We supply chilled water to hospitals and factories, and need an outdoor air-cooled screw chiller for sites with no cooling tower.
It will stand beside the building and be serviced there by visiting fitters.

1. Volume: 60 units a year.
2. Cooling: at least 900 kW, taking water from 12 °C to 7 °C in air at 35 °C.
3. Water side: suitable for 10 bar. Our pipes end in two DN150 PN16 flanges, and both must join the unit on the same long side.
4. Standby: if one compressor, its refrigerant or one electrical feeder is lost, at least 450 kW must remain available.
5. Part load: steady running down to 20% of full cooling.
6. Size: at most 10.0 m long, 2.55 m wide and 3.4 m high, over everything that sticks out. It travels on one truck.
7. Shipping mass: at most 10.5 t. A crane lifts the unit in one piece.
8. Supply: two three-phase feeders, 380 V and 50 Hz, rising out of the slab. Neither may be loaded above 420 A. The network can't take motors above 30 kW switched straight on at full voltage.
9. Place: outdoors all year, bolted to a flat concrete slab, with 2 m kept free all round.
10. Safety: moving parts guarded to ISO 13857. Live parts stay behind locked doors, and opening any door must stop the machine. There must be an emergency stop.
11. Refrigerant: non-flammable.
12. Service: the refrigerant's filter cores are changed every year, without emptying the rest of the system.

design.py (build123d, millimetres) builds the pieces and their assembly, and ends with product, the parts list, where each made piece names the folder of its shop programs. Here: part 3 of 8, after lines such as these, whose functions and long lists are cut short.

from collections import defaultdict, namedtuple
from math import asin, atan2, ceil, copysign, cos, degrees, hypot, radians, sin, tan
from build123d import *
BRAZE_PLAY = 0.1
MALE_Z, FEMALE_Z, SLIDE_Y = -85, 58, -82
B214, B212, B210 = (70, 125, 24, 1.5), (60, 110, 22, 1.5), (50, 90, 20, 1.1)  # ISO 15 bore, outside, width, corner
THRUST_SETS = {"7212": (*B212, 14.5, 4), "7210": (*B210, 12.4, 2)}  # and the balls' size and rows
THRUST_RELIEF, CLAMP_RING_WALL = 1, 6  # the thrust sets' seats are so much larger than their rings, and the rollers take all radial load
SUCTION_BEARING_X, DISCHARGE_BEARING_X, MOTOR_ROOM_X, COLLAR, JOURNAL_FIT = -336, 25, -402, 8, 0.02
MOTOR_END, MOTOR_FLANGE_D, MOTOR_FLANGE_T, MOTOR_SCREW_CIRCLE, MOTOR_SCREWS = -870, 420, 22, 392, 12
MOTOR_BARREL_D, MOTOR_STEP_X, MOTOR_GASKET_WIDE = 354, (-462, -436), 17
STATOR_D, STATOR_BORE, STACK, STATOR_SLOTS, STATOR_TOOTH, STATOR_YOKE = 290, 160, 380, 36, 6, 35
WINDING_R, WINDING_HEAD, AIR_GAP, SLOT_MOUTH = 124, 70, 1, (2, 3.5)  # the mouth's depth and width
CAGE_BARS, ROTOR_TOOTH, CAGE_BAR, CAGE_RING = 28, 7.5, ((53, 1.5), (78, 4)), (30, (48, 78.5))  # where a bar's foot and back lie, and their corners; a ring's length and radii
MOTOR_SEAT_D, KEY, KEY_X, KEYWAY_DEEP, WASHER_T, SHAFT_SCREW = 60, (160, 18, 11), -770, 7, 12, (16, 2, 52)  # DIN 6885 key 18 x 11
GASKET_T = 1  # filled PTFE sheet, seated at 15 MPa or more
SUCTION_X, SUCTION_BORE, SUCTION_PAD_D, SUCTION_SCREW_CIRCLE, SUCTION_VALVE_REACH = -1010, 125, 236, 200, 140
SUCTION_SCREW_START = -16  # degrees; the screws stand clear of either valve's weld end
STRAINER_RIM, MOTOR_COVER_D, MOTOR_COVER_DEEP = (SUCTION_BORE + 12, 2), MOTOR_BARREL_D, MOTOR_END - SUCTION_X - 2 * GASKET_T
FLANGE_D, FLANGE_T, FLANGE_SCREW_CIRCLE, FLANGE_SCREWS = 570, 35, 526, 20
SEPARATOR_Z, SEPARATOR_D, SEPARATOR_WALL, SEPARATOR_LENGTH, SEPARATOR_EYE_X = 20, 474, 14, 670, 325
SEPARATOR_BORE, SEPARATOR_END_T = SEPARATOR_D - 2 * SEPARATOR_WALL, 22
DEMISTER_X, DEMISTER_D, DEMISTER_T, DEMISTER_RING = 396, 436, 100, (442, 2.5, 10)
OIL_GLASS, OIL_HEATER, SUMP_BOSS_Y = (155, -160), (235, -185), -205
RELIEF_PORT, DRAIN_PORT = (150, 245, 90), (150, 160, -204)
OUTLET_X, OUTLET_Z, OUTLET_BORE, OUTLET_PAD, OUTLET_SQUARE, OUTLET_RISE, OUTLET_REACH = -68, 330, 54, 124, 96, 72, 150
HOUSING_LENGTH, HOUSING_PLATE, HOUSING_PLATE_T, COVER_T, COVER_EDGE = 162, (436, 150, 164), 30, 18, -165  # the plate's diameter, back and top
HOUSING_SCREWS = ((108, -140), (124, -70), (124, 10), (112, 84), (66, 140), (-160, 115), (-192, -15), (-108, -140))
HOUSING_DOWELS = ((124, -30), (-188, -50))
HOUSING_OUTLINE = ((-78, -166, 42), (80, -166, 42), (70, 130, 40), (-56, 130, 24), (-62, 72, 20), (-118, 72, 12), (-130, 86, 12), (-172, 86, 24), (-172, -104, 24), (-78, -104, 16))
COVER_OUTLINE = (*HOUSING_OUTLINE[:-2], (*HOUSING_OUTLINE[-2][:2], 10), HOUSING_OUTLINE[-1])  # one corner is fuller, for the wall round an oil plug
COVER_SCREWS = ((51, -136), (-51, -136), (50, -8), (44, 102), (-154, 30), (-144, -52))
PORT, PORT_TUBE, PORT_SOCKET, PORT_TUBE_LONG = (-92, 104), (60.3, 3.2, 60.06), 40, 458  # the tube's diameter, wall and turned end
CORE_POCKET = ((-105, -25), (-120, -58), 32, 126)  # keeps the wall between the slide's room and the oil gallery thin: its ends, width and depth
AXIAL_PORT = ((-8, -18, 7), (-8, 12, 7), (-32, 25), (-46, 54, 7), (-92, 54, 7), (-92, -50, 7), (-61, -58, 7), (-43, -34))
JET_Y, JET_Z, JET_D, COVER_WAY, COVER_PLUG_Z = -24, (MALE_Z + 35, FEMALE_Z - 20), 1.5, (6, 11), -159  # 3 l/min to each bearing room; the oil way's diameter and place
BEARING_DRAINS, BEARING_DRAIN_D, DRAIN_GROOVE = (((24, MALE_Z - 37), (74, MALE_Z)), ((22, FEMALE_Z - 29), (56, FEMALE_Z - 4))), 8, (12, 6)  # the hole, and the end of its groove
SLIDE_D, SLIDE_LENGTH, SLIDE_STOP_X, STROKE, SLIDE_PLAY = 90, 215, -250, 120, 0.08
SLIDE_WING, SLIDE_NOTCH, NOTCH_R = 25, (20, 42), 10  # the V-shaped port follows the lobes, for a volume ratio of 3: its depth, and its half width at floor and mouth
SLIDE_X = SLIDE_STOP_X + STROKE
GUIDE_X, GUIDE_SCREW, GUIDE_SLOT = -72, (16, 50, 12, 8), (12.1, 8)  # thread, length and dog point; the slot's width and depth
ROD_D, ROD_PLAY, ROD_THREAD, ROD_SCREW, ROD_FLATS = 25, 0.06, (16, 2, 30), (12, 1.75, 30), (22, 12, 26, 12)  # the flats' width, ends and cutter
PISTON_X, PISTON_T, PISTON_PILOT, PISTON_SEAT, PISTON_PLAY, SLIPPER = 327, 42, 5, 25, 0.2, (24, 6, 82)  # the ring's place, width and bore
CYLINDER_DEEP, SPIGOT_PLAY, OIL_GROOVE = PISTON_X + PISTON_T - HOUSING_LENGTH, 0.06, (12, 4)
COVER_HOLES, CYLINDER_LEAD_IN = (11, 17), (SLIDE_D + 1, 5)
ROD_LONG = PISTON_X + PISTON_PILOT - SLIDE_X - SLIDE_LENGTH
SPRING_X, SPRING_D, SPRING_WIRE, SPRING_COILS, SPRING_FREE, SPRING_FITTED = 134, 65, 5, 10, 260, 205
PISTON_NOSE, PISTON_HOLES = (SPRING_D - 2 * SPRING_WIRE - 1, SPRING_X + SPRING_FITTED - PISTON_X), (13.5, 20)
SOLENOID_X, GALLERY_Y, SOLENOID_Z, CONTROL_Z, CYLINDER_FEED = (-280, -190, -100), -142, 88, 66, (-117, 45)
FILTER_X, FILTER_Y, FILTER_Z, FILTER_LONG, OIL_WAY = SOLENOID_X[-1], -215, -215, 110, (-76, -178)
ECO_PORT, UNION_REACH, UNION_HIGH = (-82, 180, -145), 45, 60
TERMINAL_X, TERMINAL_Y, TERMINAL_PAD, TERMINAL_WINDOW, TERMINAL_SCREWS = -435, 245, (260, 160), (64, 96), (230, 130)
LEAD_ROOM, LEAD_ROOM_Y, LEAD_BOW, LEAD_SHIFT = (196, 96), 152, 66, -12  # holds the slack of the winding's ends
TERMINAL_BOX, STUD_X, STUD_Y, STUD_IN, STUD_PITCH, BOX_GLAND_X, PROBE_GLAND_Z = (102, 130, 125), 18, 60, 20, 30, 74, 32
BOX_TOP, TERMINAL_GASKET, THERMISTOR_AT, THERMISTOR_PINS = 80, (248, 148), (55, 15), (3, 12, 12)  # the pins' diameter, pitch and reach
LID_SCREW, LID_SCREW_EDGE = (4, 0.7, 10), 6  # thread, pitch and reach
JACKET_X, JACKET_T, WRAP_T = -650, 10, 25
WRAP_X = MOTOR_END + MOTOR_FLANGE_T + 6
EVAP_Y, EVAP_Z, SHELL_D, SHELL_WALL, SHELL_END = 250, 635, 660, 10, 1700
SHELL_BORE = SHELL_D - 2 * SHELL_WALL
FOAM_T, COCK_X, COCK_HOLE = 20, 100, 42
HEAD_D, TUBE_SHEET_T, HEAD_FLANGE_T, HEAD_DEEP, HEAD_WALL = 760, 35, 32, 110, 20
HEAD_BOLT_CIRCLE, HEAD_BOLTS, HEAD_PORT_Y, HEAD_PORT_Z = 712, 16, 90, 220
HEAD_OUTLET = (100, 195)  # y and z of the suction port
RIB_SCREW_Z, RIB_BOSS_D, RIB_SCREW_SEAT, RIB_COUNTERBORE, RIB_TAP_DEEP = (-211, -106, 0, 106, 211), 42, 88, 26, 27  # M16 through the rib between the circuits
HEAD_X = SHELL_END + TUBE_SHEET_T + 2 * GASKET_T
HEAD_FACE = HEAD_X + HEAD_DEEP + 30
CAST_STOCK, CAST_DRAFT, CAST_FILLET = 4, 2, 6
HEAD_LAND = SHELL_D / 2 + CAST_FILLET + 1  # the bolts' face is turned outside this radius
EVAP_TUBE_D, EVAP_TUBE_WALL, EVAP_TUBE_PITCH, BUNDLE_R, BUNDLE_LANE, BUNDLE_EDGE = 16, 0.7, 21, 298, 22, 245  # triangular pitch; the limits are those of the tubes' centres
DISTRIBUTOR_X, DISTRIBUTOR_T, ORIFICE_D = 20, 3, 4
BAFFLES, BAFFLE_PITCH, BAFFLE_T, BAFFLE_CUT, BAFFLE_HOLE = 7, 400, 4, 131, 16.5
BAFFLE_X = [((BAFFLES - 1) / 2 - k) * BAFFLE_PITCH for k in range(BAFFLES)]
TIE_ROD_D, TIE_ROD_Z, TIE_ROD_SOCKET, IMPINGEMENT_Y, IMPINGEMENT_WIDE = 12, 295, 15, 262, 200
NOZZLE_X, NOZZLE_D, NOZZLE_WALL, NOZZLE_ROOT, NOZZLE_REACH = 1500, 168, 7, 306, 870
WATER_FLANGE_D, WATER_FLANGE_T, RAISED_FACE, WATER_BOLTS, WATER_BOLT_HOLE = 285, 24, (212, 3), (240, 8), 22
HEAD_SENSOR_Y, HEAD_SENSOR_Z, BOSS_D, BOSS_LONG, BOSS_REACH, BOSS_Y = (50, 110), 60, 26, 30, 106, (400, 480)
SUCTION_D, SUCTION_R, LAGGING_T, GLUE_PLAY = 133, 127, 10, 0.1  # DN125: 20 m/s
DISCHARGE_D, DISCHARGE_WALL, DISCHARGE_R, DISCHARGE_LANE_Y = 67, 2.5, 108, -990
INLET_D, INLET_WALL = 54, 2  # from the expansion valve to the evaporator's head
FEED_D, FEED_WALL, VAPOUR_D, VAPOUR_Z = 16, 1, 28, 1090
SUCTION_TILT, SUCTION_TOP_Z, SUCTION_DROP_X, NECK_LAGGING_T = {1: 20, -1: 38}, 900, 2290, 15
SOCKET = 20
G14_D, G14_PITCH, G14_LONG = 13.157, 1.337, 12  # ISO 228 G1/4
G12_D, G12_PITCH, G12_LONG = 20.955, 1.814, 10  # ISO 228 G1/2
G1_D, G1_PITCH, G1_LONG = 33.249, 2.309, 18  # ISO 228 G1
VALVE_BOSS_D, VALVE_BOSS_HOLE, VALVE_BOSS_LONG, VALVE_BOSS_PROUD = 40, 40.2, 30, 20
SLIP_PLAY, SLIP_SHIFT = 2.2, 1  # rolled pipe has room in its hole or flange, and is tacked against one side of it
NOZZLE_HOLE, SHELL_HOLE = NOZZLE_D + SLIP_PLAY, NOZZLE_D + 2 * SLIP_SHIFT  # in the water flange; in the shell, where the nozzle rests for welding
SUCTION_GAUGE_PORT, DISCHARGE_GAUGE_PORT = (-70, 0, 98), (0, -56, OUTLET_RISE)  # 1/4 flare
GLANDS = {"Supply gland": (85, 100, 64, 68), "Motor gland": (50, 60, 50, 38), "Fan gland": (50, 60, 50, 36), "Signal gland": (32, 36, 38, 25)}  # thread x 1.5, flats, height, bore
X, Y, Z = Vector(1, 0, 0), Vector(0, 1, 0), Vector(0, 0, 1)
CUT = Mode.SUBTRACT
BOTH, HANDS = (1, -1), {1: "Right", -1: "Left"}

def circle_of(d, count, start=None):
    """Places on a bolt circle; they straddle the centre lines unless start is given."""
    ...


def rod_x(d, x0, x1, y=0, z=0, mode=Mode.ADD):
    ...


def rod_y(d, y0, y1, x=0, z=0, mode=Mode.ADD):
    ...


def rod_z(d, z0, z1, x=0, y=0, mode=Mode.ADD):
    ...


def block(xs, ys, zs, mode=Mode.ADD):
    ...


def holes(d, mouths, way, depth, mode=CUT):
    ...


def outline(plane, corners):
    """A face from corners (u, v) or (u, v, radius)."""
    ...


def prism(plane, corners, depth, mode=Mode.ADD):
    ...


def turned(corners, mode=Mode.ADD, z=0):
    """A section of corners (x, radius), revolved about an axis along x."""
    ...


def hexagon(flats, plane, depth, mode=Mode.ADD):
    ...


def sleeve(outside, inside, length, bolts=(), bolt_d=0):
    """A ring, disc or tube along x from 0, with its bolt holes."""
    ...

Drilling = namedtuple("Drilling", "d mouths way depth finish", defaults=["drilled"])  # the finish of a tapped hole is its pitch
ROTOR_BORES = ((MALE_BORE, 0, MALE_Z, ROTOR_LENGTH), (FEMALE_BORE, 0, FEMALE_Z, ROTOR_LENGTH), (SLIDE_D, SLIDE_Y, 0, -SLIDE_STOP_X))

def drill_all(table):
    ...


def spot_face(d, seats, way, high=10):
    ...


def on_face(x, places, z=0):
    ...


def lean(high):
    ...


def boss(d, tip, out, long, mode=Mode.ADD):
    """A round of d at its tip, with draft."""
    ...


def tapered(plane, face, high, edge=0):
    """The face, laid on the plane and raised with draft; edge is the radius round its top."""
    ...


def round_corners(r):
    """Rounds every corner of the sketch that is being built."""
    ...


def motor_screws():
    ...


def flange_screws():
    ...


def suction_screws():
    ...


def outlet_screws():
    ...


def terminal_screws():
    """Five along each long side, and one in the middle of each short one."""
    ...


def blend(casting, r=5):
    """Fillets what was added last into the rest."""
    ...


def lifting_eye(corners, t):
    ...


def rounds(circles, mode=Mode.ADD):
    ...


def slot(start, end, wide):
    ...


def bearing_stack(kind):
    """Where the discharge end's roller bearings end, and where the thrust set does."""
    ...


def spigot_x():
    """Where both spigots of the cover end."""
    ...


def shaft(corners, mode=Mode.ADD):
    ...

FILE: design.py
def housing_outside():
    """Parted on its joint face."""
    (d, back, top), high, plate_t = HOUSING_PLATE, HOUSING_LENGTH + 2 * CAST_STOCK, HOUSING_PLATE_T + 3
    with BuildSketch() as plate:
        rounds([(d, 0, SEPARATOR_Z)])
        with Locations((back, top)):
            Rectangle(d, d, align=Align.MAX, mode=Mode.INTERSECT)
        rounds([(30, *OIL_WAY)], CUT)
        round_corners(10)
    with BuildSketch() as section:
        add(outline(Plane.XY, HOUSING_OUTLINE))
        rounds([(PORT_TUBE[0] + 24 + 2 * lean(high), *PORT)])
        round_corners(10)
    with BuildPart() as body:
        tapered(Plane.YZ.offset(-CAST_STOCK), plate.face(), plate_t + CAST_STOCK, 3)
        tapered(Plane.YZ.offset(-CAST_STOCK), section.face(), high)
        fillet(body.faces().filter_by(Plane.YZ).sort_by(Axis.X)[1].inner_wires()[0].edges(), 4)
    return body.part


def housing_rooms():
    """The slide's room with the way to the discharge tube, the spring's room, and both rough bearing seats."""
    top = HOUSING_LENGTH + CAST_STOCK
    with BuildPart() as rooms:
        with BuildSketch(Plane.YZ.offset(-CAST_STOCK)):
            rounds([(SLIDE_D + 5, SLIDE_Y, 0)])
            slot((SLIDE_Y, 0), PORT, OUTLET_BORE)
            slot(*CORE_POCKET[:3])
            round_corners(10)
        extrude(amount=SLIDE_X + SLIDE_LENGTH + CAST_STOCK)
        fillet(rooms.faces().sort_by(Axis.X)[-1].edges(), 5)
        rod_x(CORE_POCKET[2] - 12, 0, CORE_POCKET[3], *CORE_POCKET[1])
        for (bore, outside, *_), z in ((B212, MALE_Z), (B210, FEMALE_Z)):
            neck, seat, step = (bore + COLLAR) / 2 - CAST_STOCK, outside / 2 - CAST_STOCK, DISCHARGE_BEARING_X + CAST_STOCK
            turned([(-CAST_STOCK, 0), (-CAST_STOCK, neck), (step, neck, 3), (step, seat, CAST_FILLET), (top, seat), (top, 0)], z=z)
        rod_x(OUTLET_BORE - 6, 0, top, *PORT)
        rod_x(ROD_D - 6, 0, top, SLIDE_Y)
        rod_x(SPRING_D, SPRING_X + CAST_STOCK, top, SLIDE_Y)
    return rooms.part


def housing_holes():
    def top(*places):
        return on_face(HOUSING_LENGTH, places)

    seats = [Drilling(d, top((0, z)), -X, HOUSING_LENGTH - x, "bored") for (kind, (bore, outside, *_)), z in zip(THRUST_SETS.items(), (MALE_Z, FEMALE_Z))
             for d, x in ((outside + THRUST_RELIEF, bearing_stack(kind)[0] - 1), (outside, DISCHARGE_BEARING_X), (outside - 8, DISCHARGE_BEARING_X - 3), (bore + COLLAR + 0.4, -1))]
    return [*seats, Drilling(SPRING_D + 7, top((SLIDE_Y, 0)), -X, HOUSING_LENGTH - SPRING_X, "bored"), Drilling(ROD_D, [(SPRING_X, SLIDE_Y, 0)], -X, 45, "bored"),
            Drilling(SLIDE_D + 4, [(0, SLIDE_Y, 0)], X, SLIDE_X + SLIDE_LENGTH + SLIDE_WING + 4, "bored"),  # room for the slide's wings
            Drilling(8, [(SPRING_X, SLIDE_Y, -21)], -X, 40),  # lets discharge gas push the piston back
            Drilling(round(PORT_TUBE[2]), top(PORT), -X, PORT_SOCKET, "bored"), Drilling(8, top((GALLERY_Y, MALE_Z), (GALLERY_Y, CONTROL_Z)), -X, HOUSING_LENGTH + 5),
            Drilling(BEARING_DRAIN_D, [(0, *hole) for hole, _ in BEARING_DRAINS], X, DISCHARGE_BEARING_X),
            spot_face(28, on_face(HOUSING_PLATE_T, HOUSING_SCREWS), -X), Drilling(17.5, on_face(0, HOUSING_SCREWS), X, HOUSING_PLATE_T + 8),
            Drilling(10.02, on_face(0, HOUSING_DOWELS), X, HOUSING_PLATE_T + 8, "reamed"), Drilling(10, top(*COVER_SCREWS), -X, 25, 1.5),
            Drilling(12, [(HOUSING_PLATE_T / 2, SLIDE_Y / 3, HOUSING_PLATE[2])], -Z, 26, 1.75)]  # for an eye bolt


def drain_groove(start, end):
    half = DRAIN_GROOVE[0] / 2
    way = (Vector(end) - start).normalized() * half
    corners = [point + way.cross(Z) * side for point, sides in ((Vector(start) - way, BOTH), (Vector(end) + way, (-1, 1))) for side in sides]
    return [(corner.X, corner.Y, half - 0.5) for corner in corners]


def housing_pockets():
    """Milled in the rotors' end face, with their depths: the axial port, and the grooves by which the bearings' oil drains into a thread on the inlet side."""
    return [(AXIAL_PORT, 14), *[(drain_groove(*ends), DRAIN_GROOVE[1]) for ends in BEARING_DRAINS]]


def make_discharge_casing():
    with BuildPart() as casing:
        add(housing_outside())
        add(housing_rooms(), mode=CUT)
        block((0, HOUSING_LENGTH), (-FLANGE_D, HOUSING_PLATE[1] - CAST_STOCK), (-FLANGE_D, FLANGE_D), Mode.INTERSECT)  # both faces, and a datum edge
        drill_all(housing_holes())
        for corners, deep in housing_pockets():
            prism(Plane.YZ, corners, deep, CUT)
    return casing.part


def cover_spigots():
    """The bearing seat that each fits, its height, and how far it reaches in."""
    return [(size[1] + THRUST_RELIEF, z, HOUSING_LENGTH - spigot_x()) for size, z in zip(THRUST_SETS.values(), (MALE_Z, FEMALE_Z))]


def cover_outside():
    """Parted on its joint face."""
    back, end = COVER_T + 2, CYLINDER_DEEP + 22
    with BuildSketch() as plate:
        offset(outline(Plane.XY, COVER_OUTLINE), -lean(HOUSING_LENGTH))
    with BuildSketch() as section:
        rounds([(SLIDE_D + 18 + 2 * lean(end), SLIDE_Y, 0), (26 + 2 * lean(end), *CYLINDER_FEED)])
        round_corners(CAST_FILLET)
    with BuildPart() as body:
        tapered(Plane.YZ.offset(-CAST_STOCK), plate.face(), back + CAST_STOCK)
        tapered(Plane.YZ, section.face(), end, CAST_FILLET)
        fillet(body.faces().filter_by(Plane.YZ).sort_by(Axis.X)[1].inner_wires()[0].edges(), 4)
        for d, z, reach in cover_spigots():
            boss(d + 2 * CAST_STOCK, (-reach - CAST_STOCK, 0, z), -X, reach)
    return body.part


def cover_rooms():
    """The rough cylinder, whose end room reaches out to the oil feed, and the rooms for the lock nuts."""
    with BuildPart() as rooms:
        rod_x(SLIDE_D - 2 * CAST_STOCK, -CAST_STOCK, CYLINDER_DEEP - CAST_STOCK, SLIDE_Y)
        with BuildSketch(Plane.YZ.offset(CYLINDER_DEEP - CAST_STOCK)):
            rounds([(SLIDE_D - 20, SLIDE_Y, 0)])
            slot((SLIDE_Y, 0), CYLINDER_FEED, 12)
            round_corners(5)
        extrude(amount=10 + CAST_STOCK)
        for d, z, reach in cover_spigots():
            turned([(-reach - CAST_STOCK, 0), (-reach - CAST_STOCK, d / 2 - 6), (2, d / 2 - 6 - lean(reach), CAST_FILLET), (2, 0)], z=z)
    return rooms.part


def cover_groove():
    """In the joint face, from the control gallery to the cylinder's feed."""
    return (GALLERY_Y, CONTROL_Z), CYLINDER_FEED


def cover_ways():
    """The oil ways to the bearings' jets: the plug's place, the way in, and the length."""
    d, x = COVER_WAY
    return [(Vector(x, COVER_EDGE, MALE_Z), Y, JET_Y - COVER_EDGE + d / 3), (Vector(x, JET_Y, COVER_PLUG_Z), Z, JET_Z[1] - COVER_PLUG_Z + d / 2)]


def cover_oil_holes():
    """The cylinder's feed; and from the gallery to a jet that meters the oil into each bearing room."""
    d, x = COVER_WAY
    return [Drilling(8, [(0, *CYLINDER_FEED)], X, CYLINDER_DEEP + 2), Drilling(d, [(0, GALLERY_Y, MALE_Z)], X, x),
            *[cut for plug, way, long in cover_ways() for cut in (Drilling(10, [plug], way, 13, 1), Drilling(d, [plug + way * 13], way, long - 13))],
            Drilling(JET_D, [(-2, JET_Y, z) for z in JET_Z], X, x + 2)]


def make_cylinder_cover():
    """Clamps the thrust bearings' outer rings, and is the slide valve's cylinder."""
    with BuildPart() as kept:
        block((0, SEPARATOR_LENGTH), (COVER_EDGE, FLANGE_D), (COVER_PLUG_Z, FLANGE_D))  # the joint face, and two datum edges
        for d, z, reach in cover_spigots():
            rod_x(d - SPIGOT_PLAY, -reach, 0, z=z)
    with BuildPart() as cover:
        add(cover_outside())
        add(cover_rooms(), mode=CUT)
        add(kept.part, mode=Mode.INTERSECT)
        for d, deep in ((SLIDE_D, CYLINDER_DEEP), CYLINDER_LEAD_IN):
            rod_x(d, 0, deep, SLIDE_Y, mode=CUT)
        drill_all([*cover_oil_holes(), spot_face(COVER_HOLES[1], on_face(COVER_T, COVER_SCREWS), -X), Drilling(COVER_HOLES[0], on_face(0, COVER_SCREWS), X, COVER_T)])
        with BuildSketch(Plane.YZ.offset(OIL_GROOVE[1])):
            slot(*cover_groove(), OIL_GROOVE[0])
        extrude(amount=-HOUSING_LENGTH, mode=CUT)
    return cover.part


def guide_slot():
    """The centres of its ends."""
    return GUIDE_X - SLIDE_X - 2, GUIDE_X - SLIDE_STOP_X + 2


def make_slide_valve():
    with BuildPart() as slide:
        rod_x(SLIDE_D - SLIDE_PLAY, 0, SLIDE_LENGTH + SLIDE_WING)
        chamfer(slide.edges().filter_by(GeomType.CIRCLE), 1)
        for d, _, z, _ in ROTOR_BORES[:2]:
            rod_x(d + SLIDE_PLAY, 0, SLIDE_LENGTH + SLIDE_WING, -SLIDE_Y, z, CUT)
        (floor, mouth), end = SLIDE_NOTCH, SLIDE_LENGTH + SLIDE_WING
        prism(Plane.XZ.offset(-SLIDE_D / 2), [(end, -mouth), (SLIDE_LENGTH, -floor, NOTCH_R), (SLIDE_LENGTH, floor, NOTCH_R), (end, mouth)], SLIDE_D, CUT)
        with BuildSketch(Plane.XZ.offset(SLIDE_D / 2)):
            slot(*[(x, 0) for x in guide_slot()], GUIDE_SLOT[0])
        extrude(amount=-GUIDE_SLOT[1], mode=CUT)
        holes(ROD_THREAD[0], [(SLIDE_LENGTH, 0, 0)], -X, ROD_THREAD[2] + 10)
    return slide.part


def make_slide_rod():
    (d, pitch, long), (flats, start, end, cutter), r = ROD_THREAD, ROD_FLATS, (ROD_D - ROD_PLAY) / 2
    with BuildPart() as stem:
        shaft([(-long, d / 2 - 2), (2 - long, d / 2), (-2 * pitch, d / 2), (-2 * pitch, d / 2 - 1.5), (0, d / 2 - 1.5), (0, r), (ROD_LONG - 1, r), (ROD_LONG, r - 1)])
        with BuildSketch():
            with Locations(*[(ROD_LONG - (start + end) / 2, s * (flats + cutter) / 2) for s in BOTH]):
                SlotCenterToCenter(end - start, cutter)
        extrude(amount=r, both=True, mode=CUT)
        holes(ROD_SCREW[0], [(ROD_LONG, 0, 0)], -X, ROD_SCREW[2])
    return stem.part

def make_slide_piston():
    (x, wide, groove), r, nose, seat = SLIPPER, (SLIDE_D - PISTON_PLAY) / 2, PISTON_NOSE[0] / 2, PISTON_NOSE[1]
    with BuildPart() as piston:
        shaft([(0, nose - 1), (1, nose), (seat, nose), (seat, r - 1), (seat + 1, r), (x, r), (x, groove / 2), (x + wide, groove / 2), (x + wide, r), (PISTON_T - 1, r), (PISTON_T, r - 1)])
        rod_x(PISTON_HOLES[0], 0, PISTON_T, mode=CUT)
        rod_x(ROD_D, 0, PISTON_PILOT, mode=CUT)
        rod_x(PISTON_HOLES[1], PISTON_SEAT, PISTON_T, mode=CUT)
    return piston.part


def make_slipper_ring():
    """At its free size."""
    return sleeve(SLIDE_D + 0.4, SLIPPER[2] - 0.8, SLIPPER[1] - 0.2)


def make_slide_spring():
    with BuildPart() as spring:
        rod_z(SPRING_D, 0, SPRING_FITTED)
        rod_z(SPRING_D - 2 * SPRING_WIRE, 0, SPRING_FITTED, mode=CUT)
    return spring.part


def make_discharge_tube():
    d, wall, end = PORT_TUBE
    with BuildPart() as tube:
        shaft([(0, end / 2 - 0.5), (2, end / 2), (PORT_SOCKET + 2, end / 2), (PORT_SOCKET + 2, d / 2), (PORT_TUBE_LONG, d / 2)])
        rod_x(d - 2 * wall, 0, PORT_TUBE_LONG, mode=CUT)
    return tube.part


def lamination_slots(count, tooth, ends, mode=Mode.ADD):
    """They widen outward between parallel teeth; each end has its radius, and that of its corners if they are round."""
    side = [(r, r * tan(radians(180 / count)) - tooth / 2, *corner) for r, *corner in ends]
    section = outline(Plane.XY, [(r, -half, *corner) for r, half, *corner in side] + side[::-1])
    with PolarLocations(0, count):
        add(section, mode=mode)


def stator_slots(mode=Mode.ADD):
    lamination_slots(STATOR_SLOTS, STATOR_TOOTH, [(STATOR_BORE / 2 + SLOT_MOUTH[0],), (STATOR_D / 2 - STATOR_YOKE,)], mode)


def make_motor_stator_core():
    with BuildPart() as core:
        with BuildSketch(Plane.YZ):
            Circle(STATOR_D / 2 + 0.04)
            Circle(STATOR_BORE / 2, mode=CUT)
            stator_slots(CUT)
            with PolarLocations(STATOR_BORE / 2, STATOR_SLOTS):
                Rectangle(3 * SLOT_MOUTH[0], SLOT_MOUTH[1], mode=CUT)
        extrude(amount=STACK)
    return core.part


def make_motor_winding():
    with BuildPart() as winding:
        with BuildSketch(Plane.YZ):
            stator_slots()
        extrude(amount=STACK)
        for ends in ((0, -WINDING_HEAD), (STACK, STACK + WINDING_HEAD)):
            turned(ring_section(ends, (STATOR_BORE / 2 + 3, WINDING_R)))
    return winding.part


def make_motor_rotor_core():
    with BuildPart() as core:
        with BuildSketch(Plane.YZ):
            Circle(STATOR_BORE / 2 - AIR_GAP)
            Circle(MOTOR_SEAT_D / 2, mode=CUT)
            Rectangle(KEY[1] + 0.1, MOTOR_SEAT_D / 2 + 4.4, align=(Align.CENTER, Align.MIN), mode=CUT)
            lamination_slots(CAGE_BARS, ROTOR_TOOTH, CAGE_BAR, CUT)
        extrude(amount=STACK)
    return core.part


def make_motor_cage():
    long, radii = CAGE_RING
    with BuildPart() as cage:
        with BuildSketch(Plane.YZ):
            lamination_slots(CAGE_BARS, ROTOR_TOOTH, CAGE_BAR)
        extrude(amount=STACK)
        for ends in ((0, -long), (STACK, STACK + long)):
            turned(ring_section(ends, radii))
    return cage.part


def make_rotor_washer():
    return sleeve(90, 16.5, WASHER_T)


def motor_cover_outside():
    """Parted on its joint face."""
    rim, r, land, back, top = MOTOR_FLANGE_D / 2 + CAST_STOCK, MOTOR_COVER_D / 2, SUCTION_PAD_D / 2 - 0.5, -MOTOR_FLANGE_T - CAST_STOCK, -MOTOR_COVER_DEEP - CAST_STOCK
    with BuildPart() as body:
        turned([(CAST_STOCK, 0), (CAST_STOCK, rim + 1), (back, rim), (back, r, CAST_FILLET), (top + 18, r - lean(top - back), 38), (top + 18, land + 0.5, CAST_FILLET), (top, land), (top, 0)])
    return body.part


def motor_cover_room():
    r, port, roof, top = MOTOR_COVER_D / 2 - 12, SUCTION_BORE / 2 - CAST_STOCK, 36 - MOTOR_COVER_DEEP, -MOTOR_COVER_DEEP - CAST_STOCK
    with BuildPart() as room:
        turned([(CAST_STOCK, 0), (CAST_STOCK, r), (roof, r - lean(top), 24), (roof, port, 3), (top, port - 1), (top, 0)])
    return room.part


def ring_section(xs, rs):
    return [(xs[0], rs[0]), (xs[0], rs[1]), (xs[1], rs[1]), (xs[1], rs[0])]


def motor_cover_turning():
    """What the lathe takes off: the joint face, the valve's face, the rim and the screws' land, the port, and the seat of the strainer's rim."""
    beyond, top, more = MOTOR_FLANGE_D / 2 + 10, -MOTOR_COVER_DEEP, 2 * CAST_STOCK
    return [ring_section((0, more), (0, beyond)), ring_section((top - more, top), (0, beyond)), ring_section((top, 0), (MOTOR_FLANGE_D / 2, beyond)),
            ring_section((top, -MOTOR_FLANGE_T), (MOTOR_COVER_D / 2 + CAST_FILLET + 1, beyond)), ring_section((top, 0), (0, SUCTION_BORE / 2)),
            ring_section((top, top + STRAINER_RIM[1]), (0, STRAINER_RIM[0] / 2 + 0.2))]


def motor_cover_holes():
    return [Drilling(13.5, on_face(0, motor_screws()), -X, MOTOR_FLANGE_T + 6), Drilling(16, on_face(-MOTOR_COVER_DEEP, suction_screws()), X, 26, 2)]


def turned_casting(outside, room, turning):
    add(outside)
    add(room, mode=CUT)
    for section in turning:
        turned(section, CUT)


def make_motor_cover():
    with BuildPart() as cover:
        turned_casting(motor_cover_outside(), motor_cover_room(), motor_cover_turning())
        drill_all(motor_cover_holes())
    return cover.part


def make_motor_gasket():
    """A narrow ring, centred by the screws."""
    outside = MOTOR_SCREW_CIRCLE - 13
    return sleeve(outside, outside - 2 * MOTOR_GASKET_WIDE, GASKET_T)


def make_separator_gasket():
    return sleeve(FLANGE_D, SEPARATOR_BORE, GASKET_T, flange_screws(), 17.5)


def pad_gasket(size, r, screws, d):
    RectangleRounded(*size, r)
    rounds([(d, *screw) for screw in screws], CUT)


def make_suction_gasket():
    return sleeve(SUCTION_SCREW_CIRCLE - 17, SUCTION_BORE + 4, GASKET_T)


def make_outlet_gasket():
    with BuildPart() as gasket:
        with BuildSketch():
            pad_gasket((OUTLET_PAD, OUTLET_PAD), 14, outlet_screws(), 13.5)
            Circle(OUTLET_BORE / 2 + 1, mode=CUT)
        extrude(amount=GASKET_T)
    return gasket.part


def make_terminal_gasket():
    with BuildPart() as gasket:
        with BuildSketch(Plane.XZ):
            pad_gasket(TERMINAL_GASKET, 9, terminal_screws(), 11)
            RectangleRounded(*LEAD_ROOM, 10, mode=CUT)
        extrude(amount=GASKET_T)
    return gasket.part


def separator_ports():
    """Mouth, the way that it faces, and boss: sight glass, heater, relief valve and oil valve."""
    return [*[(Vector(x, SUMP_BOSS_Y, z), -Y, 52) for x, z in (OIL_GLASS, OIL_HEATER)], (Vector(RELIEF_PORT), Y, 56), (Vector(DRAIN_PORT), Y, 42)]


def separator_outside():
    """Parted on y = 0."""
    r, end, back = SEPARATOR_D / 2, SEPARATOR_LENGTH, FLANGE_T + CAST_STOCK
    with BuildPart() as shell:
        turned([(-CAST_STOCK, 0), (-CAST_STOCK, FLANGE_D / 2), (back, FLANGE_D / 2), (back + 3, r, 8), (end - 40, r, 85), (end, 110, CAST_FILLET), (end + 12, 101), (end + 16, 0)])
        lifting_eye([(SEPARATOR_EYE_X - 50, r - 8), (SEPARATOR_EYE_X, r + 72, 26), (SEPARATOR_EYE_X + 50, r - 8)], 18)
        blend(shell, 4)
        for mouth, out, d in separator_ports():
            boss(d, mouth + out * CAST_STOCK, out, abs(mouth.Y) + CAST_STOCK)
            blend(shell)
    return shell.part


def separator_room():
    r, end, band, beyond = SEPARATOR_BORE / 2, SEPARATOR_LENGTH - SEPARATOR_END_T, DEMISTER_D / 2 - CAST_STOCK, DEMISTER_X + DEMISTER_T + 12
    with BuildPart() as room:
        turned([(-CAST_STOCK, 0), (-CAST_STOCK, r), (DEMISTER_X - 32, r, 20), (DEMISTER_X - 12, band, 20), (beyond, band, 20), (beyond + 20, r, 20), (end - 36, r, 85 - SEPARATOR_WALL), (end, 108, 40), (end, 0)])
    return room.part


def separator_turning():
    """What the lathe takes off: the joint face, the screws' land, the demister's seat and groove, and the ring that it stands on when taken off."""
    beyond, end = FLANGE_D / 2 + 10, SEPARATOR_LENGTH
    return [ring_section((-2 * CAST_STOCK, 0), (0, beyond)), ring_section((FLANGE_T, FLANGE_T + 20), (SEPARATOR_D / 2 + 10, beyond)), ring_section((0, DEMISTER_X + DEMISTER_T), (0, DEMISTER_D / 2)),
            ring_section((DEMISTER_X - DEMISTER_RING[1] - 0.2, DEMISTER_X), (0, DEMISTER_RING[0] / 2)), [(end + 2, 0), (end + 2, 78), (end + 8, 84), (end + 8, 120), (end + 20, 120), (end + 20, 0)]]


def separator_holes():
    sump = [mouth for mouth, out, _ in separator_ports() if out == -Y]
    return [Drilling(17.5, on_face(0, flange_screws()), X, FLANGE_T + 8), *[spot_face(d + 4, [mouth], -out) for mouth, out, d in separator_ports()],
            Drilling(30, sump, Y, 22, 1.5), Drilling(24, sump, Y, 105), Drilling(G12_D, [DRAIN_PORT], -Y, G12_LONG + 8, G12_PITCH), Drilling(14, [DRAIN_PORT], -Y, 95),
            Drilling(G1_D, [RELIEF_PORT], -Y, G1_LONG + 8, G1_PITCH), Drilling(26, [RELIEF_PORT], -Y, 75),
            Drilling(25, [(SEPARATOR_EYE_X, -9, SEPARATOR_D / 2 + 22)], Y, 26)]


def make_oil_separator():
    with BuildPart() as shell:
        turned_casting(separator_outside(), separator_room(), separator_turning())
        drill_all(separator_holes())
    return shell.part


def make_rating_plate():
    with BuildPart() as plate:
        revolve(outline(Plane.XY, [(0, SEPARATOR_D / 2), (165, SEPARATOR_D / 2), (165, SEPARATOR_D / 2 + 0.8), (0, SEPARATOR_D / 2 + 0.8)]), Axis.X, 20)
    return plate.part


def make_demister():
    # Knitted wire, as a pad with through passages
    with BuildPart() as pad:
        add(sleeve(DEMISTER_D + 0.1, 40, DEMISTER_T, circle_of(130, 6) + circle_of(370, 14, 0), 40))
        rod_x(PORT_TUBE[0] + 1, 0, DEMISTER_T, PORT[0], PORT[1] - SEPARATOR_Z, CUT)
    return pad.part


def make_suction_strainer():
    with BuildPart() as basket:
        rod_x(STRAINER_RIM[0], 0, STRAINER_RIM[1])
        rod_x(SUCTION_BORE + 0.04, 0, 10)
        rod_x(SUCTION_BORE - 1, 0, 95)
        rod_x(SUCTION_BORE - 4, 0, 93, mode=CUT)
        for way in circle_of(2, 6):
            holes(52, [(62, 0, 0)], (0, *way), SUCTION_BORE)
    return basket.part


def gauge_port(tip, out):
    holes(11, [tip], -out, 20, Mode.ADD)
    holes(3, [tip], -out, 40)


def make_suction_valve(s):
    """Angle stop valve: its swivel flange on x = 0, set for this circuit's neck; its weld end toward +y, its capped spindle toward -y."""
    reach, r = SUCTION_VALVE_REACH, SUCTION_BORE / 2 + 18
    with BuildPart() as valve:
        turned([(0, 0), (0, SUCTION_PAD_D / 2), (-20, SUCTION_PAD_D / 2), (-20, r), (-reach - r - 4, r, 25), (-reach - r - 4, 0)])
        rod_y(70, -r - 25, 0, -reach)
        rod_y(48, -r - 75, 0, -reach)
        rod_y(SUCTION_D, 0, reach, -reach)
        gauge_port(SUCTION_GAUGE_PORT, Z)
        rod_x(SUCTION_BORE + 4, 12 - reach - r, 0, mode=CUT)
        rod_y(SUCTION_BORE, 0, reach, -reach, mode=CUT)
        holes(17.5, [(0, y, z) for y, z in circle_of(SUCTION_SCREW_CIRCLE, 4, SUCTION_SCREW_START - SUCTION_TILT[s])], -X, 20)
    return valve.part


def make_discharge_valve():
    """Angle stop and check valve: its flange on z = 0, its brazing socket toward +x."""
    with BuildPart() as valve:
        with BuildSketch():
            RectangleRounded(OUTLET_PAD, OUTLET_PAD, 14)
        extrude(amount=18)
        rod_z(72, 0, OUTLET_RISE)
        turned([(-150, 0), (-150, 15, 6), (-100, 17), (-100, 26), (-72, 26), (-72, 48), (-60, 48), (-60, 38), (OUTLET_REACH - 50, 38), (OUTLET_REACH - 50, 62),
                (OUTLET_REACH - 14, 62), (OUTLET_REACH - 14, 40), (OUTLET_REACH, 40), (OUTLET_REACH, 0)], z=OUTLET_RISE)
        holes(18, [(OUTLET_REACH - 58, y, OUTLET_RISE + z) for y, z in circle_of(102, 4)], X, 52, Mode.ADD)
        gauge_port(DISCHARGE_GAUGE_PORT, -Y)
        rod_z(OUTLET_BORE, 0, OUTLET_RISE, mode=CUT)
        rod_x(DISCHARGE_D - 2 * DISCHARGE_WALL, -40, OUTLET_REACH, z=OUTLET_RISE, mode=CUT)
        rod_x(DISCHARGE_D + BRAZE_PLAY, OUTLET_REACH - SOCKET, OUTLET_REACH, z=OUTLET_RISE, mode=CUT)
        holes(13.5, [(x, y, 0) for x, y in outlet_screws()], Z, 18)
    return valve.part


def make_capacity_solenoid():
    """Opens from the orifice in its nose, which meters the slide's speed, to its side; it is drawn shut."""
    with BuildPart() as valve:
        rod_z(20, -12, 0)
        rod_z(14, -30, 0)
        rod_z(14.95, -39, -30)
        rod_z(1.2, -39, -28, mode=CUT)
        rod_x(5, -7, 7, z=CONTROL_Z - SOLENOID_Z, mode=CUT)
        hexagon(27, Plane.XY, 12)
        rod_z(44, 12, 66)
        rod_z(16, 66, 78)
    return valve.part


def make_oil_filter():
    """The oil enters by its nose and leaves through the mesh."""
    with BuildPart() as cartridge:
        rod_z(21.9, -FILTER_LONG - 10, 0)
        rod_z(40, 2 - FILTER_LONG, 0)
        rod_z(52, -16, 0)
        rod_z(88, 0, 14)
        hexagon(36, Plane.XY, 30)
        rod_z(16, -FILTER_LONG - 10, -20, mode=CUT)
        rod_z(36, 6 - FILTER_LONG, -20, mode=CUT)
        for way in circle_of(2, 4):  # the mesh, as windows
            holes(16, [(0, 0, -FILTER_LONG * k / 10) for k in (4, 7)], (*way, 0), 24)
    return cartridge.part


def make_oil_valve():
    """Drains and charges the sump; it is drawn shut."""
    with BuildPart() as valve:
        valve_foot()
        rod_z(22, 12, 44)
        hexagon(19, Plane.XY.offset(44), 22)
        rod_x(16, 0, 32, z=28)
        rod_x(7, 14, 32, z=28, mode=CUT)
        rod_z(10, -G12_LONG, 22, mode=CUT)
    return valve.part


def make_oil_sight_glass():
    with BuildPart() as glass:
        rod_z(30, -14, 0)
        hexagon(41, Plane.XY, 12)
        rod_z(26, 8, 12, mode=CUT)
    return glass.part


def make_oil_heater():
    with BuildPart() as heater:
        rod_z(16, -260, 0)
        rod_z(30, -16, 0)
        hexagon(36, Plane.XY, 12)
        rod_z(28, 12, 30)
    return heater.part


def make_economiser_union():
    """Screws in along -y; its socket swivels, and stands upright."""
    with BuildPart() as union:
        rod_y(36, -16, 0)
        hexagon(46, Plane.XZ.offset(-18), 18)
        rod_y(VAPOUR_D + 2, 0, UNION_REACH)
        rod_z(VAPOUR_D + 6, -20, UNION_HIGH, y=UNION_REACH)
        rod_y(VAPOUR_D - 8, -16, UNION_REACH, mode=CUT)
        rod_z(VAPOUR_D - 4, -14, UNION_HIGH, y=UNION_REACH, mode=CUT)
        rod_z(VAPOUR_D + BRAZE_PLAY, UNION_HIGH - SOCKET, UNION_HIGH, y=UNION_REACH, mode=CUT)
    return union.part


def lid_screws(y):
    half, _, low = TERMINAL_BOX
    return [(s * (half - LID_SCREW_EDGE), y, z) for s in BOTH for z in (LID_SCREW_EDGE - low, BOX_TOP - LID_SCREW_EDGE)]


def make_terminal_box():
    """With its glands; its floor is the terminal plate."""
    half, deep, low = TERMINAL_BOX
    _, flats, high, bore = GLANDS["Motor gland"]
    with BuildPart() as box:
        with BuildSketch(Plane.XZ):
            RectangleRounded(*TERMINAL_PAD, 12)
        extrude(amount=-16)
        block((-half, half), (14, deep - 2), (-low, BOX_TOP))
        block((2 - half, half - 2), (16, deep), (2 - low, BOX_TOP - 2), CUT)
        holes(2 * LID_SCREW_EDGE - 2, lid_screws(deep - 2), -Y, LID_SCREW[2] + 4, Mode.ADD)
        holes(LID_SCREW[0], lid_screws(deep - 2), -Y, LID_SCREW[2] + 2)
        studs = [(s * STUD_X, -STUD_IN, k * STUD_PITCH) for s in BOTH for k in (-1, 0, 1)]  # six for star and delta
        earths = [(s * STUD_X, 16, -2 * STUD_PITCH) for s in BOTH]
        for x, y, z in studs + earths:
            rod_y(20, 16, STUD_Y, x, z)
            rod_y(12, y, STUD_Y + 18, x, z)
        d, pitch, reach = THERMISTOR_PINS
        for s in BOTH:  # the winding's thermistors come through to the motor protector
            rod_y(d, -reach, 16, THERMISTOR_AT[0] + s * pitch / 2, THERMISTOR_AT[1])
        block((THERMISTOR_AT[0] - 15, half - 2), (16, 44), (-40, 45))
        for s in BOTH:
            hexagon(flats - 7, Plane((s * BOX_GLAND_X, STUD_Y + 7, -low), z_dir=-Z), high - 16)
            holes(bore + 1, [(s * BOX_GLAND_X, STUD_Y + 7, 2 - low)], -Z, high)
        for z in (-PROBE_GLAND_Z, PROBE_GLAND_Z):  # glands of the protector's cable and of the discharge probe's
            hexagon(19, Plane((half, STUD_Y, z), z_dir=X), 20)
        holes(11, [(x, 0, z) for x, z in terminal_screws()], Y, 16)
    return box.part


def make_terminal_box_lid():
    """With its four captive screws."""
    half, deep, low = TERMINAL_BOX
    with BuildPart() as lid:
        block((-half, half), (deep - 2, deep), (-low, BOX_TOP))
        holes(8, lid_screws(deep), Y, 3, Mode.ADD)
        holes(LID_SCREW[0], lid_screws(deep - 2), -Y, LID_SCREW[2], Mode.ADD)
    return lid.part


def make_motor_wrap():
    return sleeve(MOTOR_BARREL_D + 2 * WRAP_T, MOTOR_BARREL_D, JACKET_X - WRAP_X)


def make_motor_jacket():
    return sleeve(MOTOR_FLANGE_D + 2 * JACKET_T, MOTOR_FLANGE_D, JACKET_X - SUCTION_X)


def make_motor_jacket_end():
    return sleeve(MOTOR_FLANGE_D + 2 * JACKET_T, SUCTION_PAD_D + 1, JACKET_T)


def side_by_side(ring, wide, rows):
    with BuildPart() as rings:
        with Locations(*[(0, 0, k * wide) for k in range(rows)]):
            add(ring)
    return rings.part


def roller_outer_ring(bore, outside, wide, corner, roller, count, rows):
    """With the rollers and their cage, which its ribs keep."""
    mean = (bore + outside) / 2
    with BuildPart() as ring:
        rod_z(outside, 0, wide)
        chamfer(ring.edges().filter_by(GeomType.CIRCLE), corner)
        rod_z(mean + 0.6 * roller, 0, wide, mode=CUT)
        with BuildSketch(Plane.XY.offset(wide / 2)):  # the cage
            Circle(mean / 2 + 0.12 * roller)
            Circle(mean / 2 - 0.12 * roller, mode=CUT)
        extrude(amount=0.45 * wide, both=True)
        holes(roller, [(x, y, 0.17 * wide) for x, y in circle_of(mean, count, 0)], Z, 0.66 * wide, Mode.ADD)
    return side_by_side(ring.part, wide, rows)


def roller_inner_ring(bore, outside, wide, corner, roller, _, rows):
    with BuildPart() as ring:
        rod_z((bore + outside) / 2 - roller - 0.1, 0, wide)
        rod_z(bore, 0, wide, mode=CUT)
        chamfer(ring.edges().filter_by(GeomType.CIRCLE), 0.6 * corner)
    return side_by_side(ring.part, wide, rows)


def ball_outer_rings(bore, outside, wide, corner, ball, rows):
    """A matched set: each ring has one high shoulder, and the last is reversed."""
    mean = (bore + outside) / 2
    with BuildPart() as ring:
        rod_z(outside, 0, wide)
        chamfer(ring.edges().filter_by(GeomType.CIRCLE), corner)
        rod_z(mean + 0.4 * ball, 0, wide, mode=CUT)
        rod_z(mean + ball + 0.1, (wide - ball) / 2 - 0.05, wide, mode=CUT)
    with BuildPart() as rings:
        with Locations(*[Pos(0, 0, k * wide) for k in range(rows - 1)], Pos(0, 0, rows * wide) * Rot(180, 0, 0)):
            add(ring.part)
    return rings.part


def ball_inner_rings(bore, outside, wide, _, ball, rows):
    # Each row of balls and its cage are one band
    mean = (bore + outside) / 2
    with BuildPart() as rings:
        rod_z(mean - 0.6 * ball, 0, rows * wide)
        holes(mean + ball, [(0, 0, k * wide + (wide - ball) / 2) for k in range(rows)], Z, ball, Mode.ADD)
        rod_z(bore, 0, rows * wide, mode=CUT)
    return rings.part


def bore_circlip(groove, t, wide):
    """Sprung into its groove."""
    with BuildPart() as ring:
        revolve(outline(Plane.XZ, ring_section((groove / 2 - wide, groove / 2), (0, t))), Axis.Z, 345)
    return ring.part


def lock_nut(thread, outside, face, wide, slot, deep):
    with BuildPart() as nut:
        rod_z(outside, 0, wide)
        chamfer(nut.edges().group_by(Axis.Z)[0], (outside - face) / 2)
        rod_z(thread, 0, wide, mode=CUT)
        with PolarLocations(outside / 2, 3, 60):
            Box(2 * deep, slot, 3 * wide, mode=CUT)
        for x, y in circle_of((thread + outside) / 2, 3, 0):  # the locking screws lie in its open face
            holes(6, [(x, y, wide)], -Z, 1)
            hexagon(3, Plane((x, y, wide), z_dir=-Z), 3.5, CUT)
    return nut.part


def make_rotor_key():
    with BuildPart() as key:
        with BuildSketch():
            SlotOverall(*KEY[:2])
        extrude(amount=KEY[2])
    return key.part


def make_dowel():
    with BuildPart() as pin:
        rod_z(10, 0, 40)
        chamfer(pin.edges().filter_by(GeomType.CIRCLE), 1)
    return pin.part


def make_guide_screw():
    d, long, dog, dog_long = GUIDE_SCREW
    with BuildPart() as screw:
        hexagon(24, Plane.XY, 10)
        rod_z(d, dog_long - long, 0)
        rod_z(dog, -long, 0)
    return screw.part


def make_gallery_plug():
    with BuildPart() as plug:
        rod_z(10, -8, 0)
        hexagon(5, Plane.XY.offset(-4), 4, CUT)
    return plug.part


# Evaporator: water in the shell; each circuit has half of the tubes, and passes out below and back above from its own end


def make_evaporator_shell():
    with BuildPart() as shell:
        rod_x(SHELL_D, -SHELL_END, SHELL_END)
        rod_x(SHELL_BORE, -SHELL_END, SHELL_END, mode=CUT)
        holes(SHELL_HOLE, [(s * NOZZLE_X, 0, SLIP_SHIFT) for s in BOTH], Y, SHELL_D)
        rod_z(VALVE_BOSS_HOLE, -SHELL_D, SHELL_D, COCK_X, mode=CUT)  # vent and drain
    return shell.part


def make_water_nozzle():
    with BuildPart() as nozzle:
        add(sleeve(NOZZLE_D, NOZZLE_D - 2 * NOZZLE_WALL, NOZZLE_REACH - NOZZLE_ROOT - 10))
        holes(BOSS_D + 0.2, [(BOSS_Y[0] - NOZZLE_ROOT, 0, 0)], Y, NOZZLE_D)
    return nozzle.part


def make_outlet_nozzle():
    with BuildPart() as nozzle:
        add(make_water_nozzle())
        holes(BOSS_D + 0.2, [(BOSS_Y[1] - NOZZLE_ROOT, 0, 0)], Y, NOZZLE_D)
    return nozzle.part


def make_sensor_boss():
    return sleeve(BOSS_D, G14_D, BOSS_LONG)


def make_valve_boss():
    """Welded into a shell: the flat seat and the thread of a G1/2 port."""
    return sleeve(VALVE_BOSS_D, G12_D, VALVE_BOSS_LONG)


def screw_in_sensor(flats, d, high, probe):
    """G1/4, its shoulder on z = 0."""
    with BuildPart() as sensor:
        rod_z(G14_D, -G14_LONG, 0)
        hexagon(flats, Plane.XY, 10)
        rod_z(d, 10, high - 12)
        rod_z(min(d, 12) - 1, high - 12, high)
        if probe:
            rod_z(6, -probe, 0)
    return sensor.part


def valve_foot():
    """G1/2, its shoulder on z = 0."""
    rod_z(G12_D, -G12_LONG, 0)
    hexagon(27, Plane.XY, 12)


def make_drain_cock():
    """Its neck reaches through the lagging; it is drawn shut."""
    with BuildPart() as cock:
        valve_foot()
        rod_z(22, 12, 72)
        rod_z(31, 30, 58)
        rod_y(10, 0, 28, z=44)
        block((-26, 26), (28, 34), (38, 50))
        holes(14, [(0, 0, -G12_LONG), (0, 0, 54)], Z, 44)
    return cock.part


def relief_valve(thread, long, flats, seat):
    """Its shoulder on z = 0, its outlet toward +x."""
    neck, body = seat + 21, flats + 11
    with BuildPart() as valve:
        rod_z(thread, -long, 0)
        hexagon(flats, Plane.XY, 12)
        rod_z(body, 12, neck + 21)
        rod_z(flats + 1, neck + 21, 2 * neck + 42)
        rod_x(2 * seat, 0, body, z=neck)
        rod_x(1.5 * seat, body / 4, body, z=neck, mode=CUT)
        rod_z(seat, -long, 22, mode=CUT)
    return valve.part


def make_water_flange():
    """EN 1092-1 type 01, DN150 PN16, its raised face on x = 0."""
    with BuildPart() as flange:
        rod_x(WATER_FLANGE_D, -WATER_FLANGE_T, -RAISED_FACE[1])
        rod_x(RAISED_FACE[0], -RAISED_FACE[1], 0)
        rod_x(NOZZLE_HOLE, -WATER_FLANGE_T, 0, mode=CUT)
        holes(WATER_BOLT_HOLE, [(0, y, z) for y, z in circle_of(*WATER_BOLTS)], -X, WATER_FLANGE_T)
    return flange.part


def bundle():
    """The y and z of each tube; the column on the baffles' edge is left out, and so are the tubes beside the rib's screws."""
    step, count = EVAP_TUBE_PITCH * sin(radians(60)), ceil(BUNDLE_R / EVAP_TUBE_PITCH)
    grid = [(round(BUNDLE_LANE + column * step, 1), BUNDLE_LANE + (k + column % 2 / 2) * EVAP_TUBE_PITCH) for column in range(count) for k in range(count)]
    grid = [(y, z) for y, z in grid if min(hypot(y, z - screw) for screw in RIB_SCREW_Z) > (RIB_BOSS_D + EVAP_TUBE_D) / 2]
    return [(u * y, v * z) for y, z in grid if hypot(y, z) < BUNDLE_R and y < BUNDLE_EDGE and abs(y - BAFFLE_CUT) > step / 2 for u in BOTH for v in BOTH]


def head_bolts():
    return circle_of(HEAD_BOLT_CIRCLE, HEAD_BOLTS)


def rib_screws(x):
    return [(x, 0, z) for z in RIB_SCREW_Z]


def make_tube_sheet():
    with BuildPart() as sheet:
        add(sleeve(HEAD_D, 0, TUBE_SHEET_T, head_bolts(), 20))
        holes(EVAP_TUBE_D, [(0, y, z) for y, z in bundle()], X, TUBE_SHEET_T)
        holes(TIE_ROD_D + 0.2, [(0, 0, s * TIE_ROD_Z) for s in BOTH], X, TIE_ROD_SOCKET)
        holes(16, rib_screws(TUBE_SHEET_T), -X, RIB_TAP_DEEP)
    return sheet.part


def make_baffle():
    with BuildPart() as baffle:
        rod_x(SHELL_BORE - 4, 0, BAFFLE_T)
        block((0, BAFFLE_T), (BAFFLE_CUT, SHELL_D), (-SHELL_D, SHELL_D), CUT)
        holes(BAFFLE_HOLE, [(0, y, z) for y, z in bundle()], X, BAFFLE_T)
        holes(TIE_ROD_D + 0.2, [(0, 0, s * TIE_ROD_Z) for s in BOTH], X, BAFFLE_T)
    return baffle.part


def make_tie_rod():
    return sleeve(TIE_ROD_D, 0, SHELL_END + TIE_ROD_SOCKET - BAFFLE_X[-1] + 20)


def make_impingement_plate():
    """It keeps the inlet's jet off the tubes."""
    with BuildPart() as plate:
        block((0, SHELL_END - BAFFLE_X[0] - BAFFLE_T), (0, BAFFLE_T), (-IMPINGEMENT_WIDE / 2, IMPINGEMENT_WIDE / 2))
    return plate.part


def make_evaporator_tube_set():
    # Tubes of 15.88, drawn eight-sided, and all along at the size to which their ends are roller-expanded in the tube sheets
    half = SHELL_END + TUBE_SHEET_T
    with BuildPart() as tubes:
        with BuildSketch(Plane.YZ.offset(-half)):
            with Locations(*bundle()):
                RegularPolygon(EVAP_TUBE_D / 2, 8)
                RegularPolygon(EVAP_TUBE_D / 2 - EVAP_TUBE_WALL, 8, mode=CUT)
        extrude(amount=2 * half)
    return tubes.part


def head_rooms(x=0):
    """Toward +y the inlet and outlet rooms of the head's own circuit, toward -y the return room of the other."""
    with BuildSketch(Plane.YZ.offset(x)) as rooms:
        Circle(SHELL_D / 2 - HEAD_WALL)
        Rectangle(HEAD_WALL, SHELL_D, mode=CUT)
        Rectangle(SHELL_D, HEAD_WALL, align=(Align.MIN, Align.CENTER), mode=CUT)
        fillet(rooms.vertices(), 20)
        rounds([(RIB_BOSS_D, 0, z) for z in RIB_SCREW_Z], CUT)
        fillet([corner for corner in rooms.vertices() if min(hypot(corner.X, corner.Y - z) for z in RIB_SCREW_Z) < RIB_BOSS_D / 2 + 0.1], 10)
    return rooms.sketch


def make_distributor():
    """Welded into the inlet room: an orifice before each tube of the first pass shares out the mixture."""
    room = head_rooms().faces().filter_by(lambda face: face.center().Y > 0).sort_by(Axis.Z)[0]
    with BuildPart() as plate:
        with BuildSketch(Plane.YZ):
            offset(Plane.YZ.to_local_coords(room), -1)
            with Locations(*[(y, z) for y, z in bundle() if y > 0 > z]):
                Circle(ORIFICE_D / 2, mode=CUT)
        extrude(amount=DISTRIBUTOR_T)
    return plate.part


def make_head_gasket():
    """As narrow as the head's wall and ribs; the rib's screws locate it."""
    with BuildPart() as gasket:
        add(sleeve(SHELL_D, 0, 2 * GASKET_T, [(0, z) for z in RIB_SCREW_Z], 17.5))
        extrude(head_rooms(), 2 * GASKET_T, dir=X, mode=CUT)
    return gasket.part


def head_bosses():
    """Diameter and place of the suction, liquid and sensor bosses."""
    return [(SUCTION_D + 30, *HEAD_OUTLET), (INLET_D + 30, HEAD_PORT_Y, -HEAD_PORT_Z), *[(BOSS_D + 10, y, HEAD_SENSOR_Z) for y in HEAD_SENSOR_Y]]


def head_casting():
    rim, back, wall, face = HEAD_D / 2 + CAST_STOCK, HEAD_FLANGE_T + CAST_STOCK, SHELL_D / 2, HEAD_FACE - HEAD_X + CAST_STOCK
    lean, roof = tan(radians(CAST_DRAFT)), HEAD_DEEP - HEAD_WALL - 6
    with BuildPart() as casting:
        turned([(-CAST_STOCK, 0), (-CAST_STOCK, rim + lean * (back + CAST_STOCK)), (back, rim), (back, wall, CAST_FILLET),
                (HEAD_DEEP, wall - lean * (HEAD_DEEP - back), 2 * CAST_FILLET), (HEAD_DEEP, 0)])
        for d, y, z in head_bosses():
            with BuildSketch(Plane.YZ.offset(HEAD_DEEP)):
                with Locations((y, z)):
                    Circle(d / 2)
            extrude(amount=face - HEAD_DEEP, taper=CAST_DRAFT)
        lid = casting.faces().filter_by(Plane.YZ).filter_by_position(Axis.X, HEAD_DEEP - 1, HEAD_DEEP + 1)[0]
        fillet([edge for foot in lid.inner_wires() for edge in foot.edges()], CAST_FILLET)
        extrude(head_rooms(-CAST_STOCK), roof + CAST_STOCK, dir=X, taper=CAST_DRAFT, mode=CUT)
        fillet(casting.faces().filter_by(Plane.YZ).filter_by_position(Axis.X, roof - 1, roof + 1).edges(), CAST_FILLET)
        with BuildSketch(Plane.YZ.offset(roof)):
            with Locations(HEAD_OUTLET):
                Circle(SUCTION_BORE / 2 - CAST_STOCK)
        extrude(amount=face - roof, taper=CAST_DRAFT, mode=CUT)
    return casting.part

def make_evaporator_head():
    face = HEAD_FACE - HEAD_X
    tappings = [(face, y, HEAD_SENSOR_Z) for y in HEAD_SENSOR_Y]
    with BuildPart() as head:
        add(head_casting())
        turned([(0, 0), (0, HEAD_D / 2), (HEAD_FLANGE_T, HEAD_D / 2), (HEAD_FLANGE_T, HEAD_LAND), (face, HEAD_LAND), (face, 0)], Mode.INTERSECT)
        holes(G14_D, tappings, -X, G14_LONG + 6)
        holes(8, tappings, -X, face)
        rod_x(SUCTION_BORE, 0, face, *HEAD_OUTLET, mode=CUT)
        rod_x(INLET_D - 2 * INLET_WALL, 0, face, HEAD_PORT_Y, -HEAD_PORT_Z, mode=CUT)
        rod_x(INLET_D + BRAZE_PLAY, face - SOCKET, face, HEAD_PORT_Y, -HEAD_PORT_Z, mode=CUT)
        holes(22, [(0, y, z) for y, z in head_bolts()], X, HEAD_FLANGE_T)
        holes(17.5, rib_screws(0), X, RIB_SCREW_SEAT)
        holes(RIB_COUNTERBORE, rib_screws(RIB_SCREW_SEAT), X, face)
    return head.part
